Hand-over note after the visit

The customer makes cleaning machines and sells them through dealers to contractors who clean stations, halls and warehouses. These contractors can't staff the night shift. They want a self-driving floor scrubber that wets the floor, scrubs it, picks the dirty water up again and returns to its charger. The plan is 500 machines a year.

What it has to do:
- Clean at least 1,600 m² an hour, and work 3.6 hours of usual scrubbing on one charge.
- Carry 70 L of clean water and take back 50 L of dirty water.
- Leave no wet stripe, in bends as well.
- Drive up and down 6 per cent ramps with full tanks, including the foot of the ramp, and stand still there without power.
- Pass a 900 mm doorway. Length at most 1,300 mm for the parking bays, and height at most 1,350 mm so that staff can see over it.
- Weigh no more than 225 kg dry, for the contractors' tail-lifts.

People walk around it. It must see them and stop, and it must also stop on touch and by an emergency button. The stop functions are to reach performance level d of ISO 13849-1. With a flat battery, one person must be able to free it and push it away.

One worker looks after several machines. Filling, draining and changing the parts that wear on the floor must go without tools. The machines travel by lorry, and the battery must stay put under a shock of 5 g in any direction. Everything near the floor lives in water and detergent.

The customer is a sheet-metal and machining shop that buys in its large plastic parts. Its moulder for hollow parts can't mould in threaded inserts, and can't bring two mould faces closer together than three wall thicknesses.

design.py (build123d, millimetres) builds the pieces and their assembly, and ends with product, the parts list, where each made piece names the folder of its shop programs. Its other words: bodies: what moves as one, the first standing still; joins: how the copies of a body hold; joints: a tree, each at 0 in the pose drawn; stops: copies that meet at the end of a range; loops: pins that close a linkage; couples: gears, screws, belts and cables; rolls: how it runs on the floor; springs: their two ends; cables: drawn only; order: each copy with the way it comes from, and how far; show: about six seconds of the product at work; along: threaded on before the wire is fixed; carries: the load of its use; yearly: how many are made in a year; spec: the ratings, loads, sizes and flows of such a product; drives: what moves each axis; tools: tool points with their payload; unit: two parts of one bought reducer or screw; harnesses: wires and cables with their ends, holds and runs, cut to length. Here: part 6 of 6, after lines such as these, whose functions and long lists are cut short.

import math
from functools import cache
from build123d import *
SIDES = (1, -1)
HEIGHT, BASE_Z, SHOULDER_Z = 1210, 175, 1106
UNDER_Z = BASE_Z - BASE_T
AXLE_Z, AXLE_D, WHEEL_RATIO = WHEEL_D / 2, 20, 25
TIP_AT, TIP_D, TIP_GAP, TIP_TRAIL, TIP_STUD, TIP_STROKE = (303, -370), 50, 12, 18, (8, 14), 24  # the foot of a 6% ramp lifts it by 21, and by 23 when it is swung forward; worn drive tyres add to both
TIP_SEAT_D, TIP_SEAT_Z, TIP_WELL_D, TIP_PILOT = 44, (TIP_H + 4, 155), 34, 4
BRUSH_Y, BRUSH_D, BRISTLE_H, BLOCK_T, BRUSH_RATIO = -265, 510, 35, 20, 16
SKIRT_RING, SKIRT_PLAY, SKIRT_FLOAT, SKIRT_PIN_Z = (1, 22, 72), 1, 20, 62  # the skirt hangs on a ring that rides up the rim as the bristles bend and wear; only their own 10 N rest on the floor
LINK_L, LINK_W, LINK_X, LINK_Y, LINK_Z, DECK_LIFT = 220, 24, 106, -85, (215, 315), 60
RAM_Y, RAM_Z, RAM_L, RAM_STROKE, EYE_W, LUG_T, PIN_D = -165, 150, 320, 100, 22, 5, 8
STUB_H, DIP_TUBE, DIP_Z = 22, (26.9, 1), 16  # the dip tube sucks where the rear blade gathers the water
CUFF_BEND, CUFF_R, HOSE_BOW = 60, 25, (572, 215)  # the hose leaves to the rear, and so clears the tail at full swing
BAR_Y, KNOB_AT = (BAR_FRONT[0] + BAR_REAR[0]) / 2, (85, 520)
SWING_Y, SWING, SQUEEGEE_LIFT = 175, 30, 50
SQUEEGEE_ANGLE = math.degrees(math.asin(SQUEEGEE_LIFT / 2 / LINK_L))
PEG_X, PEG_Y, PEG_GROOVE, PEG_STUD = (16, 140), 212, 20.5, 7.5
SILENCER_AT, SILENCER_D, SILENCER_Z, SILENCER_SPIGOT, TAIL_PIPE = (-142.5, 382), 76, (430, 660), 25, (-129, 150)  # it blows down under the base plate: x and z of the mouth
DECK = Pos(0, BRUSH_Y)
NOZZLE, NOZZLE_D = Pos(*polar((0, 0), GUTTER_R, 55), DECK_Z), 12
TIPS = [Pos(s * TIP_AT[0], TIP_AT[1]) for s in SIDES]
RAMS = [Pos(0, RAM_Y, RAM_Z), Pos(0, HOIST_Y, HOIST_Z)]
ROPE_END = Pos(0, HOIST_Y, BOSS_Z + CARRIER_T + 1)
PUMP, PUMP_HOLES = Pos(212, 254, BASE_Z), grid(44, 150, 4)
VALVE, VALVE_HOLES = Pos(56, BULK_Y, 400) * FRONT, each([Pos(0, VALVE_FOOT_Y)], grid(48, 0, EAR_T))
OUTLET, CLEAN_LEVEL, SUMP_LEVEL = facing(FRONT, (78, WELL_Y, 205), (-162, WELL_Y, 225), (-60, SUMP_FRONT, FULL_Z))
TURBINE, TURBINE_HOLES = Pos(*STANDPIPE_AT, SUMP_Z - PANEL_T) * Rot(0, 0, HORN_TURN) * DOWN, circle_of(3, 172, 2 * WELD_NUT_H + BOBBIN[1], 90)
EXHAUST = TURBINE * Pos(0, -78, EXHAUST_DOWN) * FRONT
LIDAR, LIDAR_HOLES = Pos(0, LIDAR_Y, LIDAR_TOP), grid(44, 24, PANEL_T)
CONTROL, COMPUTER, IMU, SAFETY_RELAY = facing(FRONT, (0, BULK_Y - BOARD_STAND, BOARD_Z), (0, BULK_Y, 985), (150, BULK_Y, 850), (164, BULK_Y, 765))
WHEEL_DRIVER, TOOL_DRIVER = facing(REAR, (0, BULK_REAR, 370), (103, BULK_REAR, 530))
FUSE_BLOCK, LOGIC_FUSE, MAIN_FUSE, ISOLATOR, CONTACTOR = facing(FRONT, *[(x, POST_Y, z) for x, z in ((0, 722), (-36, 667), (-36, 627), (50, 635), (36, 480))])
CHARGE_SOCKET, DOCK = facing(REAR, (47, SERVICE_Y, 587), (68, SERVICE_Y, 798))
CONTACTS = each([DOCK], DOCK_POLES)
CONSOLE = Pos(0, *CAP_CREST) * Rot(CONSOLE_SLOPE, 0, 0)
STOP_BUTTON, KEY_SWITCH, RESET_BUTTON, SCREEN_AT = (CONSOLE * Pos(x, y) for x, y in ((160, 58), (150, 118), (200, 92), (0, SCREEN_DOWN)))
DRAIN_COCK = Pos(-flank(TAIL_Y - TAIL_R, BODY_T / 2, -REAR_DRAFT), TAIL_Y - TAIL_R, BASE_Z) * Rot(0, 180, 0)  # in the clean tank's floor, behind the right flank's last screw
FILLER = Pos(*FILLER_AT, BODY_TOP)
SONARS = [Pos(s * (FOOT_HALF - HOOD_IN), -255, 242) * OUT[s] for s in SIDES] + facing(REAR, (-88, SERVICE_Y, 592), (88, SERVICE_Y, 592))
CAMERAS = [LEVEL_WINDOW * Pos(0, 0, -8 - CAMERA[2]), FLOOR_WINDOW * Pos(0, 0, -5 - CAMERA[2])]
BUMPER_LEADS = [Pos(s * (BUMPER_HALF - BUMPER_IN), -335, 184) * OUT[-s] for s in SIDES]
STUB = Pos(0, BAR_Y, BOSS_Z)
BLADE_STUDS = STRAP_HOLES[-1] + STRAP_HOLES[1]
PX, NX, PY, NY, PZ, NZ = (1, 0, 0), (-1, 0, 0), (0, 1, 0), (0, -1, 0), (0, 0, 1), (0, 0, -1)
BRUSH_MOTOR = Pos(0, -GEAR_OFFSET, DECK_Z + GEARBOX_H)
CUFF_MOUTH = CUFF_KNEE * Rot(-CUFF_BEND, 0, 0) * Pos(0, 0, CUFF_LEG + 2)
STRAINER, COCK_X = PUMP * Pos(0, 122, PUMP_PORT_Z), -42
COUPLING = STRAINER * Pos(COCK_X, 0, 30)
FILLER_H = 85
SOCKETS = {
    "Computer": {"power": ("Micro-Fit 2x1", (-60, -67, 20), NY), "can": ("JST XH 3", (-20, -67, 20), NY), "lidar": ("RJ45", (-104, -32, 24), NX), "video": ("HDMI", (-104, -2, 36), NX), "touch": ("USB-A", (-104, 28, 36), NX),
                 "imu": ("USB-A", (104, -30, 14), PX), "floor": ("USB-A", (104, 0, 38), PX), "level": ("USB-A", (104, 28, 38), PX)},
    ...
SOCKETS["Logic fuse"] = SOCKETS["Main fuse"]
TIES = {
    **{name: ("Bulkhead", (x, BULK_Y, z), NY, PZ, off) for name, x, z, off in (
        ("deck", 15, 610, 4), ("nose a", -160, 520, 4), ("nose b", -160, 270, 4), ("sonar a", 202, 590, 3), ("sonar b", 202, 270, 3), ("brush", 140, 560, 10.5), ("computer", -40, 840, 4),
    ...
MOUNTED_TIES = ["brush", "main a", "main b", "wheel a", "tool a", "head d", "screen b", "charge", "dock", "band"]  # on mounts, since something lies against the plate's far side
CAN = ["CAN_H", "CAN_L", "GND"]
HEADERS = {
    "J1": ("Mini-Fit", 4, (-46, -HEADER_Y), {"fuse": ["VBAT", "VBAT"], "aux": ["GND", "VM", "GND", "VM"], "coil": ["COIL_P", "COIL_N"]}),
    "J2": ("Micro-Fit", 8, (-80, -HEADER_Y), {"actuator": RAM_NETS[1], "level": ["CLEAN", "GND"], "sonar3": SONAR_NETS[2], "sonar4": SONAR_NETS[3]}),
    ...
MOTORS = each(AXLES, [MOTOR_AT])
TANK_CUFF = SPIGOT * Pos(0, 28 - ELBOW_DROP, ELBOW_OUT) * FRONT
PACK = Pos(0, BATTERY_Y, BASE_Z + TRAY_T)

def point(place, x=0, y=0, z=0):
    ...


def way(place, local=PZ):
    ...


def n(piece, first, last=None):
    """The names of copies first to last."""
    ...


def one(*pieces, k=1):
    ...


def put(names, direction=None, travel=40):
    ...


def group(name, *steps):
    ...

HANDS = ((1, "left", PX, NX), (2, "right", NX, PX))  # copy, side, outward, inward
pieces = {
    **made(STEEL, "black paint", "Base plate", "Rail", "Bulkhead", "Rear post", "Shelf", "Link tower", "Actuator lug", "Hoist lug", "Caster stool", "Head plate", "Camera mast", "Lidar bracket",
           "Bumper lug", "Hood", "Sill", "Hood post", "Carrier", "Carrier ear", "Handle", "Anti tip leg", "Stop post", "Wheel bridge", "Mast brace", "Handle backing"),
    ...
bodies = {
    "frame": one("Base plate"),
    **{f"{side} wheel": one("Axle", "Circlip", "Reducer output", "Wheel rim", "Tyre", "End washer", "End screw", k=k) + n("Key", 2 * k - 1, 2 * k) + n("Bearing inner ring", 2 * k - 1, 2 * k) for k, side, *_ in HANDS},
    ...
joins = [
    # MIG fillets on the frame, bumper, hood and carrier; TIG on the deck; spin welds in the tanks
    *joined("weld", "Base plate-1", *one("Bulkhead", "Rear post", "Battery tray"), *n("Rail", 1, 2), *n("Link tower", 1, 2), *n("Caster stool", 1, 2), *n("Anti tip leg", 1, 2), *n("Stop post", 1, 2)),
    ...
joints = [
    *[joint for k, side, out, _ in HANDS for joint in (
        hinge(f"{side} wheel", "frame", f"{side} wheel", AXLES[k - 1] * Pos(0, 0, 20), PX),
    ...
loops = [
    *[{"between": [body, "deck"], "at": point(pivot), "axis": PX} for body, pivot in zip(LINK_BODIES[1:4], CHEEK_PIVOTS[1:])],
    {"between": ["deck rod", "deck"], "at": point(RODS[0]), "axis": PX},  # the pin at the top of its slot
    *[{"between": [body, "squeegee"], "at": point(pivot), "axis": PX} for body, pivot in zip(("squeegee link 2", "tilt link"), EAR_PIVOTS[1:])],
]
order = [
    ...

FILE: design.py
    group("squeegee", put(one("Squeegee bar")), put(one("Suction stub"), PZ), put(one("Dip tube"), PZ, 130), put(one("Front blade"), NY), put(one("Front strap"), NY), put(one("Rear blade"), PY), put(one("Rear strap"), PY),
          *[put(n(piece, k), way(stud), 25) for piece in ("Blade stud", "Wing nut") for k, stud in enumerate(BLADE_STUDS, 1)], put(n("Roller axle", 1, 2), NZ), put(n("End roller", 1, 2), NZ, 90), put(n("Roller clip", 1, 2), PY, 25), put(one("Wheel bridge"), PZ, 100), put(n("Bridge screw", 1, 4), PZ),
          *[put(n(piece, k + first), side) for k, _, out, inward in HANDS for piece, first, side in (("Slot washer", 0, out), ("Roller axle", 2, out), ("Roller nut", 0, inward), ("Support wheel", 0, out), ("Roller clip", 2, PY))]),
    put(["@squeegee"], PY, 250), *[put(n(piece, 1, 2), PZ, 50) for piece in ("Knob sleeve", "Knob washer", "Knob spring", "Knob")], put(one("Elbow cuff"), PZ),
]


# ======== Wiring
def socket(unit, place, name, k=1, **more):
    kind, at, out = SOCKETS[unit][name]
    row = PZ if kind.startswith("ring") else PY if out[0] else PX
    return {"on": f"{unit}-{k}", "by": kind, "at": point(place, *at), "out": way(place, out), "row": way(place, row), **more}


def run(cover, *via):
    return {"via": list(via), **({"cover": cover} if cover else {})}


def harness(name, ends, runs, after="Band screw-1", forks={}, **conductors):
    """Its holds are the ties that its runs name, and its loose forks."""
    named = {stop for each_run in runs for stop in each_run["via"] if isinstance(stop, str)}
    ties = {tie: {"tie": f"Tie mount-{MOUNTED_TIES.index(tie) + 1}" if tie in MOUNTED_TIES else f"{on}-1", "at": list(Vector(at) + Vector(out) * off), "along": along}
            for tie, (on, at, out, along, off) in TIES.items() if tie in named - set(ends)}
    return {"name": name, "after": after, "ends": ends, "holds": {**ties, **{fork: {"at": at, "along": along} for fork, (at, along) in forks.items()}}, "runs": runs, **conductors}


def lead(name, a, b, wires, *via, cover=None, **more):
    """Wires from one unit to another, pin to pin: net, size, amps."""
    return harness(name, {"a": a, "b": b}, [run(cover, "a", *via, "b")], wires=[[net, f"a.{k}", f"b.{k}", size, amps] for k, (net, size, amps) in enumerate(wires, 1)], **more)


def cord(name, a, b, kind, d, *via):
    return harness(name, {"a": a, "b": b}, [run(None, "a", *via, "b")], cables=[{"kind": kind, "d": d, "from": "a", "to": "b"}])


def driver_supply(name, place, size, amps, *via):
    return lead(f"{name} supply", socket("Fuse block", FUSE_BLOCK, name.lower(), keyed="coloured housings"), socket(f"{name} driver", place, "power"), [("VM", f"{size} silicone red", amps), ("GND", f"{size} silicone black", amps)], *via, cover="braid")


def charge_line(name, port, ends, poles, pack_run, *panel_runs, **more):
    """From a charge port of the pack to the service panel, parted by a plug pair behind the hatch."""
    x, y, z = TIES[port][1]
    half = lambda out, mate: {"on": "Rear post-1", "by": "XT60 2", "at": [x, y + 5.5, z + 90], "out": out, "row": PX, "mates": f"{mate}.pair", "keyed": "either way round"}
    wires = lambda *pins: [[f"{port.upper()}_{pole}", f"pair.{k}", pin, f"AWG12 silicone {colour}", 25] for k, pole, colour, pin in zip((1, 2), "PN", ("red", "black"), pins)]
    return [harness(name, {"pack": socket("Battery", PACK, port, keyed="either way round"), "pair": half(NZ, f"{name} tail")}, [run("braid", "pack", *pack_run, "pair")], wires=wires("pack.1", "pack.2")),
            harness(f"{name} tail", {"pair": half(PZ, name), **ends}, panel_runs, after="@service panel", wires=wires(*poles), **more)]


def wheel_loom(k, side, s):
    ends = {"phases": socket("Wheel stator", MOTORS[k - 1], "phases", k), "brake": socket("Wheel brake", MOTORS[k - 1], "coil", k), "encoder": socket("Wheel encoder", MOTORS[k - 1], "signal", k),
            "out": socket("Wheel driver", WHEEL_DRIVER, f"phases {k}", keyed="left and right sleeves"), "sense": socket("Wheel driver", WHEEL_DRIVER, f"sense {k}", keyed="left and right sleeves")}
    wires = [[f"{phase}{k}", f"out.{pin}", f"phases.{pin}", f"AWG14 silicone {colour}", 15] for pin, (phase, colour) in enumerate(zip("UVW", ("yellow", "green", "blue")), 1)]
    wires += [[f"{net}{k}", f"sense.{pin}", to, f"AWG24 {colour}", amps] for pin, (net, to, colour, amps) in enumerate((
        ("BRAKE_P", "brake.1", "brown", 0.35), ("BRAKE_N", "brake.2", "grey", 0.35), ("ENC_P", "encoder.1", "red", 0.05), ("ENC_N", "encoder.2", "black", 0.05), ("ENC_A", "encoder.3", "white", 0.01), ("ENC_B", "encoder.4", "green", 0.01)), 1)]
    runs = [run(None, "out", 75, f"motor {k}"), run("twisted", "sense", 70, f"motor {k}"), run("braid", f"motor {k}", 170, [s * 96, -14, 175], f"under {k}"), run(None, f"under {k}", 115, "phases"),
            run("sleeve", f"under {k}", 130, "fork"), run(None, "fork", 50, "brake"), run("twisted", "fork", 70, "encoder")]
    return harness(f"{side.capitalize()} drive", ends, runs, forks={"fork": ([s * 104, 155, AXLE_Z], PY)}, wires=wires)


POWER_PAIRS = {"fuse": (18, 1.3), "aux": (18, 2.3), "coil": (22, 0.2), "actuator": (20, 1.5), "pump": (20, 1.2), "valve": (20, 0.2), "lidar": (24, 0.2), "power": (20, 1.6), "key": (20, 2.5), "relay": (22, 0.3), "led": (22, 0.35)}  # AWG, amps
COLOURS = {"GND": "black", "VBAT": "red", "+24V": "red", "VM": "orange", "+5V": "violet", "CAN_H": "yellow", "CAN_L": "green"}


def loom(name, ref, ends, runs, pairs=(), **more):
    """From a header of the control board to the units of its branches. pairs: the safety relay's loops that run with it, each by its name, first pin there, far end and first pin there."""
    wires = []
    for end, nets in HEADERS[ref][3].items():
        for pin, net in enumerate(nets, 1):
            awg, amps = POWER_PAIRS[end] if end in POWER_PAIRS and (pin < 3 or end != "actuator") else (24, 0.03)
            wires.append([net, f"board.{len(wires) + 1}", f"{end}.{1 if end == 'fuse' else pin}", f"AWG{awg} " + COLOURS.get(net, ("brown", "blue", "white", "grey", "white", "grey")[pin - 1]), amps])
    wires += [[f"{net}_{leg}", f"relay.{here + k}", f"{end}.{there + k}", f"AWG24 {colour}", 0.03] for net, here, end, there in pairs for k, (leg, colour) in enumerate((("A", "yellow"), ("B", "orange")))]
    return harness(name, {"board": {"board": "Control board-1", "ref": ref}, **ends}, runs, wires=wires, **more)


PLUS, MINUS = [("B+", "16 mm2 silicone red", 75)], [("GND", "16 mm2 silicone black", 75)]
BUS = [(net, f"AWG24 {COLOURS[net]}", 0.03) for net in CAN]
HOSE = ("PVC water hose", 13)
SONAR_LEADS = [socket("Sonar", place, "plug", k) for k, place in enumerate(SONARS, 1)]
harnesses = [
    lead("Battery plus", socket("Battery", PACK, "plus"), socket("Main fuse", MAIN_FUSE, "b"), PLUS, 290, [-50, 320, 470]),
    lead("Fused plus", socket("Main fuse", MAIN_FUSE, "a"), socket("Isolator", ISOLATOR, "a"), PLUS, 105, [10, 328, 580]),
    lead("Switched plus", socket("Isolator", ISOLATOR, "b"), socket("Contactor", CONTACTOR, "in"), PLUS, 145),
    lead("Bus link", socket("Contactor", CONTACTOR, "out"), socket("Fuse block", FUSE_BLOCK, "plus"), PLUS, 280, [115, 315, 590]),
    lead("Battery minus", socket("Battery", PACK, "minus"), socket("Fuse block", FUSE_BLOCK, "minus"), MINUS, 455, [150, 270, 460], [150, 312, 660]),
    driver_supply("Wheel", WHEEL_DRIVER, "AWG10", 30, 200, "wheel a", 355, [40, 20, 735], "wheel supply", 130),
    driver_supply("Tool", TOOL_DRIVER, "AWG8", 41, 205, "tool a", 305, [85, 10, 720]),
    *[wheel_loom(k, side, out[0]) for k, side, out, _ in HANDS],
    lead("Brush motor", socket("Tool driver", TOOL_DRIVER, "brush", keyed="opposite gender to the supply"), socket("Brush stator", DECK * BRUSH_MOTOR, "power"), [("BRUSH_A", "AWG10 silicone red", 25), ("BRUSH_B", "AWG10 silicone black", 25)],
         165, [140, -30, 628], [140, -52, 642], [140, -74, 615], "brush", 440, [100, -200, 450], [40, -300, 430], cover="braid"),
    lead("Turbine motor", socket("Tool driver", TOOL_DRIVER, "turbine"), socket("Turbine", TURBINE, "power"), [("FAN_A", "AWG12 silicone red", 16), ("FAN_B", "AWG12 silicone black", 16)], 195, cover="braid"),
    *charge_line("Charging", "charge", {"socket": socket("Charge socket", CHARGE_SOCKET, "pins", pitch=11)}, ("socket.1", "socket.2"), (285, [125, 400, 425], [70, 412, 390], "charge", 80), run("braid", "pair", 130, [30, 410, 610], "socket")),
    *charge_line("Docking", "dock", {f"dock{k}": socket("Dock contact", place, "stud", k, row=NY) for k, place in enumerate(CONTACTS, 1)}, ("dock1.1", "dock2.1"), (205, [112, 385, 445], [90, 410, 415], "dock", 80),
            run("braid", "pair", 185, "fork"), run(None, "fork", 135, "dock1"), run(None, "fork", 115, "dock2"), forks={"fork": ([98, 450, 720], PZ)}),
    lead("Driver bus", socket("Tool driver", TOOL_DRIVER, "can out", keyed="either way round"), socket("Wheel driver", WHEEL_DRIVER, "can", keyed="either way round"), BUS, 60, cover="twisted"),
    lead("Battery bus", socket("Wheel driver", WHEEL_DRIVER, "bms", keyed="either way round"), socket("Battery", PACK, "bms"), BUS, 190, cover="twisted"),

    loom("Board supply", "J1", {"fuse": socket("Logic fuse", LOGIC_FUSE, "b", out=NX), "aux": socket("Fuse block", FUSE_BLOCK, "aux"), "coil": socket("Contactor", CONTACTOR, "coil"), "relay": socket("Safety relay", SAFETY_RELAY, "mirror")},
         [run("tape", "board", 240, [-85, -100, 650], [-105, -50, 630], [-125, -22, 650], "supply", 145, "main b", 150, "main a", 112, "fork"), run(None, "fork", 140, [-98, 325, 672], "fuse"), run(None, "fork", 80, "aux"), run("sleeve", "fork", 325, [-85, 300, 560], "coil"),
          run("sleeve", "relay", 140, [142, -50, 684], "mirror a", 135, "mirror b", 180, "main b")], [("MIRROR", 1, "coil", 3)], forks={"fork": ([-95, 262, 750], PY)}),
    lead("Logic tap", socket("Isolator", ISOLATOR, "tap"), socket("Logic fuse", LOGIC_FUSE, "a", out=PX), [("B+", "AWG14 silicone red", 2.5)], 75),
    loom("Rear loom", "J2", {"actuator": socket("Actuator", RAMS[1], "plug", 2), "level": socket("Level switch", CLEAN_LEVEL, "plug", row=PZ, exit=NX), "sonar3": SONAR_LEADS[2], "sonar4": SONAR_LEADS[3]},
         [run("braid", "board", 265, [-130, -105, 665], [-160, -50, 640], [-175, -22, 610], "rear a", 290, "rear b", 165, "band", 84, "rear c", 180, "rear d"), run("braid", "rear d", 290, [-185, 385, 255], [-130, 417, 262], [-95, 412, 266], "post a", 200, "post b"),
          run(None, "rear d", 150, "level"), run("sleeve", "post b", 90, "actuator"), run("sleeve", "post b", 165, "sonar3"), run("sleeve", "post b", 270, [0, 400, 595], "sonar4")]),
    loom("Pump loom", "J3", {"can": socket("Tool driver", TOOL_DRIVER, "can in", keyed="either way round"), "pump": socket("Pump", PUMP, "power")},
         [run("braid", "board", 245, [150, -100, 690], [188, -50, 680], [196, -28, 655], "pump a"), run("twisted", "pump a", 210, [200, -30, 470], "can"), run("sleeve", "pump a", 310, "pump b", 305, [208, 90, 280], "pump")]),
    loom("Deck loom", "J4", {"actuator": socket("Actuator", RAMS[0], "plug"), "valve": socket("Valve", VALVE, "power")}, [run("braid", "board", 105, "deck"), run("sleeve", "deck", 220, [-32, -110, 545], "actuator"), run("sleeve", "deck", 150, "valve")]),
    loom("Nose loom", "J5", {"sonar": SONAR_LEADS[1], "bumper": socket("Bumper switch", BUMPER_LEADS[1], "lead"), "lidar": socket("Lidar", LIDAR, "power")},
         [run("braid", "board", 270, [-70, -95, 595], "nose a", 260, "nose b", 170, "nose c"), run("sleeve", "nose c", 150, "sonar"), run("sleeve", "nose c", 285, "bumper"), run("sleeve", "nose c", 310, [-140, -350, 240], "lidar")]),
    loom("Safety loom", "J6", {"sonar": SONAR_LEADS[0], "relay": socket("Safety relay", SAFETY_RELAY, "base"), "strip": socket("Bumper switch", BUMPER_LEADS[0], "lead"), "driver": socket("Wheel driver", WHEEL_DRIVER, "safety"),
                               "tool": socket("Tool driver", TOOL_DRIVER, "safety")},
         [run("sleeve", "board", 225, [150, -100, 665], "sonar a", 330, "sonar b", 165, "sonar c"), run("sleeve", "sonar c", 145, "sonar"), run("sleeve", "sonar c", 265, "strip"), run("sleeve", "relay", 195, "sonar a"),
          run("sleeve", "sonar b", 135, [155, -50, 340], "fork"), run(None, "fork", 70, "driver"), run(None, "fork", 140, "tool")],
          [("STRIP", 1, "strip", 1), ("TORQUE", 3, "driver", 1), ("FORWARD", 5, "driver", 3), ("TOOL", 7, "tool", 1)], forks={"fork": ([148, -30, 345], PY)}),
    loom("Computer loom", "J7", {"power": socket("Computer", COMPUTER, "power"), "can": socket("Computer", COMPUTER, "can"), "level": socket("Level switch", SUMP_LEVEL, "plug", 2, exit=NZ)},
         [run("tape", "board", 96, "computer"), run(None, "computer", 80, "power"), run("twisted", "computer", 85, "can"), run("sleeve", "computer", 380, [-110, -75, 876], [-150, -50, 870], [-130, -25, 920], "level")]),
    loom("Head loom", "J8", {"key": socket("Key switch", KEY_SWITCH, "contacts", row=way(CONSOLE, PY), exit=PX), "stop": socket("Stop button", STOP_BUTTON, "contacts", row=way(CONSOLE, PY), exit=NX), "led": socket("LED strip", Pos(), "lead"), "relay": socket("Safety relay", SAFETY_RELAY, "head"),
                             "reset": socket("Reset button", RESET_BUTTON, "contacts", row=way(CONSOLE, PY), exit=NX, keyed="blue sleeve")},
         [run("braid", "board", 190, "head a", 165, "head b", 115, [200, -110, 1105], "fork"), run(None, "fork", 165, "led"), run("braid", "fork", 145, "head c", 270, "head d"),
          run("sleeve", "relay", 165, "head a"), run("sleeve", "head d", 320, "stop"), run("sleeve", "head d", 340, "key"), run("sleeve", "head d", 330, "reset")], [("STOP1", 5, "stop", 1), ("STOP2", 7, "stop", 3), ("RESET", 9, "reset", 1)],  # the cap rises 200 before it is unplugged
         forks={"fork": ([200, -110, 1122], PZ)}, after="Head screw-3"),

    cord("Lidar data", socket("Computer", COMPUTER, "lidar"), socket("Lidar", LIDAR, "data"), "Cat6 cable", 5, 195, "lidar a", 220, "lidar b", 220, "lidar c", 310, "lidar d", 270, [-120, -370, 262]),
    cord("IMU data", socket("Computer", COMPUTER, "imu", keyed="any port"), socket("IMU", IMU, "usb"), "USB cable", 3.5, 85),
    harness("Camera data", {**{port: socket("Computer", COMPUTER, port, keyed="any port") for port in ("level", "floor")}, **{f"camera{k}": socket("Depth camera", place, "usb", k) for k, place in enumerate(CAMERAS, 1)}},
            [run(None, "level", 235, "camera"), run(None, "floor", 250, "camera"), run(None, "camera", 245, "camera1"), run(None, "camera", 370, "camera2")], after="Sensor screw-5",
            cables=[{"kind": "USB cable", "d": 4, "from": port, "to": f"camera{k}", "amps": 0.5} for k, port in enumerate(("level", "floor"), 1)]),
    harness("Screen data", {f"{port}{k}": socket(unit, place, port, keyed="any port") for port in ("video", "touch") for k, unit, place in ((1, "Computer", COMPUTER), (2, "Screen", SCREEN_AT))},
            [run(None, "video1", 130, "fork"), run(None, "touch1", 100, "fork"), run("ties", "fork", 220, [-195, -110, 1107], [-212, -60, 1148], "screen a", 240, "screen b"), run(None, "screen b", 340, "video2"), run(None, "screen b", 360, "touch2")],
            forks={"fork": ([-190, -112, 1075], PZ)}, after="Head screw-3", cables=[{"kind": kind, "d": d, "from": f"{port}1", "to": f"{port}2", "amps": amps} for port, kind, d, amps in (("video", "HDMI cable", 4.5, 0.05), ("touch", "USB cable", 3.5, 1))]),

    cord("Feed hose", socket("Outlet", OUTLET, "water"), socket("Feed coupling", COUPLING, "water"), *HOSE, 390, [124, 398, 320]),
    cord("Pressure hose", socket("Pump", PUMP, "water"), socket("Valve", VALVE, "in"), *HOSE, 545, [205, 180, 390], [180, 0, 402], [168, -55, 400]),
    cord("Deck hose", socket("Valve", VALVE, "out"), socket("Nozzle", DECK * NOZZLE, "water"), *HOSE, 360, [58, -205, 340]),
]

product = {
    "name": "Autonomous floor scrubber-dryer",
    "yearly": 500,
    "pieces": pieces,
    "bodies": bodies,
    "joins": joins,
    "joints": joints,
    "loops": loops,
    "stops": [{"joint": "squeegee swing", "at": s * SWING, "between": ["Yoke-1", f"Buffer-{k}"]} for k, s in enumerate(SIDES, 1)] + [{"joint": "lid", "at": 0, "between": ["Lid-1", "Top cap-1"]}]
    + [{"joint": "skirt float", "at": at, "between": one("Skirt ring", "Skirt screw")} for at in (0, SKIRT_FLOAT)]
    + [{"joint": f"{side} tip stroke", "at": at, "between": [piece, f"Yoke bush-{bush}"]} for k, side, *_ in HANDS for at, piece, bush in ((0, f"End washer-{k + 4}", 2 * k + 2), (TIP_STROKE, f"Tip plunger-{k}", 2 * k + 1))],
    "couples": [
        *[{"follows": f"{side} wheel rotor", "drive": f"{side} wheel", "ratio": WHEEL_RATIO * out[0], "between": one("Reducer input", "Reducer output", k=k), "unit": True} for k, side, out, _ in HANDS],
        {"follows": "brush rotor", "drive": "brush", "ratio": -BRUSH_RATIO, "between": one("Brush pinion", "Brush spindle"), "unit": True},
        {"follows": "squeegee level", "drive": "squeegee lift", "ratio": 2 * SQUEEGEE_ANGLE / RAM_STROKE, "cable": True},  # the first half of the stroke takes up the slack that lets the bar swing, and the second half lifts it
    ],
    "drives": [
        # 300 W at 3000 rpm is 0.95 N m; 25:1 at 88% gives 21 N m and 1.2 m/s
        *[{"joint": f"{side} wheel", "by": one("Wheel stator", "Wheel rotor", k=k), "rated": 21, "peak": 42, "speed": 690, "brake": True} for k, side, *_ in HANDS],
        {"joint": "brush", "by": one("Brush stator", "Brush rotor"), "rated": 24, "peak": 34, "speed": 1080},
        {"joint": "deck lift", "by": one("Actuator", "Actuator rod"), "rated": 750, "peak": 900, "speed": 20, "brake": True},
        {"joint": "squeegee lift", "by": one("Actuator", "Actuator rod", k=2), "rated": 750, "peak": 900, "speed": 20, "brake": True},
        {"joint": "turbine", "by": one("Turbine", "Impeller"), "rated": 0.2, "peak": 0.4, "speed": 96000},
    ],
    "tools": [{"on": "Brush block-1", "at": point(DECK), "payload_kg": 0}],  # the payload is the water, under "carries"
    "rolls": {"along": NY, "wheels": [[f"{side} {joint}", f"{piece}-{k}"] for joint, piece in (("wheel", "Tyre"), ("caster wheel", "Caster wheel")) for k, side, *_ in HANDS]},

    "springs": [{"copy": f"Centring spring-{k}", "from": ["yoke", [s * (PEG_X[0] + 5), PEG_Y, UNDER_Z - PEG_GROOVE]], "to": ["frame", [s * (PEG_X[1] - 5), PEG_Y, UNDER_Z - PEG_GROOVE]]} for k, s in enumerate(SIDES, 1)]
    + [{"copy": f"Tip spring-{k}", "from": [f"{side} tip plunger", point(TIPS[k - 1], z=TIP_SEAT_Z[0])], "to": ["frame", point(TIPS[k - 1], z=TIP_SEAT_Z[1])]} for k, side, *_ in HANDS],
    # Rails
    #   B+    25.6 V, 75 A: battery, 100 A main fuse, isolator, contactor (Battery plus, Fused plus, Switched plus, Battery minus). Charged at 25 A; socket and dock each have a diode, so neither is live from the other (Charging, Docking)
    #   VM    25.6 V behind the contactor (Bus link) and the fuse block: wheel driver 30 A (Wheel supply), tool driver 41 A (Tool supply), control board 4.6 A (Board supply)
    #   +24V  25.6 V, 2.5 A: logic fuse (Logic tap, Board supply) and key switch (Head loom); it feeds the computer, lidar, light band, safety relay and contactor coil
    #   +5V   0.3 A from the board's converter, for sonars and Hall sensors; +3V3 0.1 A from its regulator. USB 5 V, 2 A from the computer, for cameras, IMU and screen
    # Consumers
    #   wheel motors (15 A, 30 A peak), brakes, encoders: wheel driver (Left drive, Right drive). Brush motor 25 A (35 A peak), turbine 16 A: tool driver (Brush motor, Turbine motor)
    #   actuators and their Hall sensors: bridges U5, U6 (Deck loom, Rear loom). Pump Q1 (Pump loom), valve Q2 (Deck loom), contactor coil Q3 (Board supply), light band Q4 (Head loom)
    #   sonars, bumper, level switches: controller U3 (Safety loom, Nose loom, Rear loom, Computer loom). Lidar, cameras, IMU, screen: computer (Lidar, Camera, IMU and Screen data)
    #   safety relay. In: both contacts of the stop button and the reset button (Head loom), the bumper's second circuit (Safety loom), the contactor's mirror contact (Board supply).
    #     Out: the contactor's coil (Head loom); TORQUE and FORWARD to the wheel driver, TOOL to the tool driver (Safety loom). U3 is only told
    #     Stop button: all four fall and the brakes close. They come back only when the reset button is pressed and let go, and only if the mirror contact shows that the contactor has opened
    #     Bumper: TORQUE, FORWARD and TOOL fall and the brakes close. After 1 s TORQUE alone comes back for 3 s, and again at each press of reset; without FORWARD the driver lets the wheels
    #     turn only backward, at 0.1 m/s, so that the robot backs off. FORWARD and TOOL come back when the strip has been free for 2 s
    #   CAN: computer, control board, tool driver, wheel driver, BMS (Computer loom, Pump loom, Driver bus, Battery bus)
    "harnesses": harnesses,
    "cables": [
        {"d": 3, "finish": "stainless steel", "through": [["squeegee rod", point(RAMS[1], z=-10), NZ], ["squeegee", point(ROPE_END), NZ]]},  # the lifting rope, 168 long from its loop in the rod's eye; drawn without its 50 of slack
        {"d": 45, "finish": "black rubber", "through": [["squeegee", point(STUB * CUFF_MOUTH), way(CUFF_MOUTH)], ["squeegee", [0, *HOSE_BOW], PZ], ["frame", point(TANK_CUFF, z=40), PZ]]},  # the stretch hose from the squeegee to the recovery tank
    ],
    "order": order,
    "carries": [{"on": ["Body-1"], "newtons": 690}, {"on": ["Recovery tank-1"], "newtons": 490}],  # 70 L and 50 L of water
    "show": [
        {"move": {"deck lift": DECK_LIFT, "squeegee lift": RAM_STROKE}, "seconds": 1},
        {"light": True, "move": {"roll": 250}, "seconds": 0.8},
        {"move": {"deck lift": 0, "squeegee lift": 0}, "seconds": 1},
        {"move": {"roll": 700, "brush": 1080, "turbine": 3600, "squeegee swing": 20}, "seconds": 1.2, "steady": True},
        {"move": {"roll": 1150, "brush": 2160, "turbine": 7200, "squeegee swing": -20}, "seconds": 1.2, "steady": True},
        {"move": {"roll": 1300, "brush": 2520, "squeegee swing": 0}, "seconds": 0.6},
        {"move": {"lid": 90}, "seconds": 1},
    ],
    "spec": {
        "size": [810, 1160, HEIGHT], "grams": 204000, "volts": 25.6, "watts": 945, "run_hours": 3.6,
        "flows": [
            {"of": "air", "bar": 0.15, "in": [0, BAR_Y, DIP_Z + 5], "out": point(STUB * CUFF_MOUTH, z=-5), "bore": 22},  # squeegee
            {"of": "air", "bar": 0.15, "in": point(TANK_CUFF, z=35), "out": point(TURBINE, z=8), "bore": 8},  # recovery tank, through the float's cage
            {"of": "air", "bar": 0.01, "in": point(EXHAUST, z=10), "out": [TAIL_PIPE[0], SILENCER_AT[1], TAIL_PIPE[1] + 5], "bore": 28},  # exhaust
            {"of": "water", "bar": 0.09, "in": point(FILLER, z=FILLER_H), "out": point(OUTLET, 0, 20, 20), "bore": 6},  # clean tank
            {"of": "water", "bar": 0.09, "in": point(STRAINER, COCK_X, 0, 26), "out": point(STRAINER, 0, -26), "open": {"strainer cock": 0}, "shut": {"strainer cock": 90}, "bore": 5},  # strainer
            {"of": "water", "bar": 0.09, "in": point(DRAIN_COCK, z=-6), "out": point(DRAIN_COCK, z=54), "open": {"drain cock": 90}, "shut": {"drain cock": 0}, "bore": 12},  # clean tank's drain
        ],
    },
}
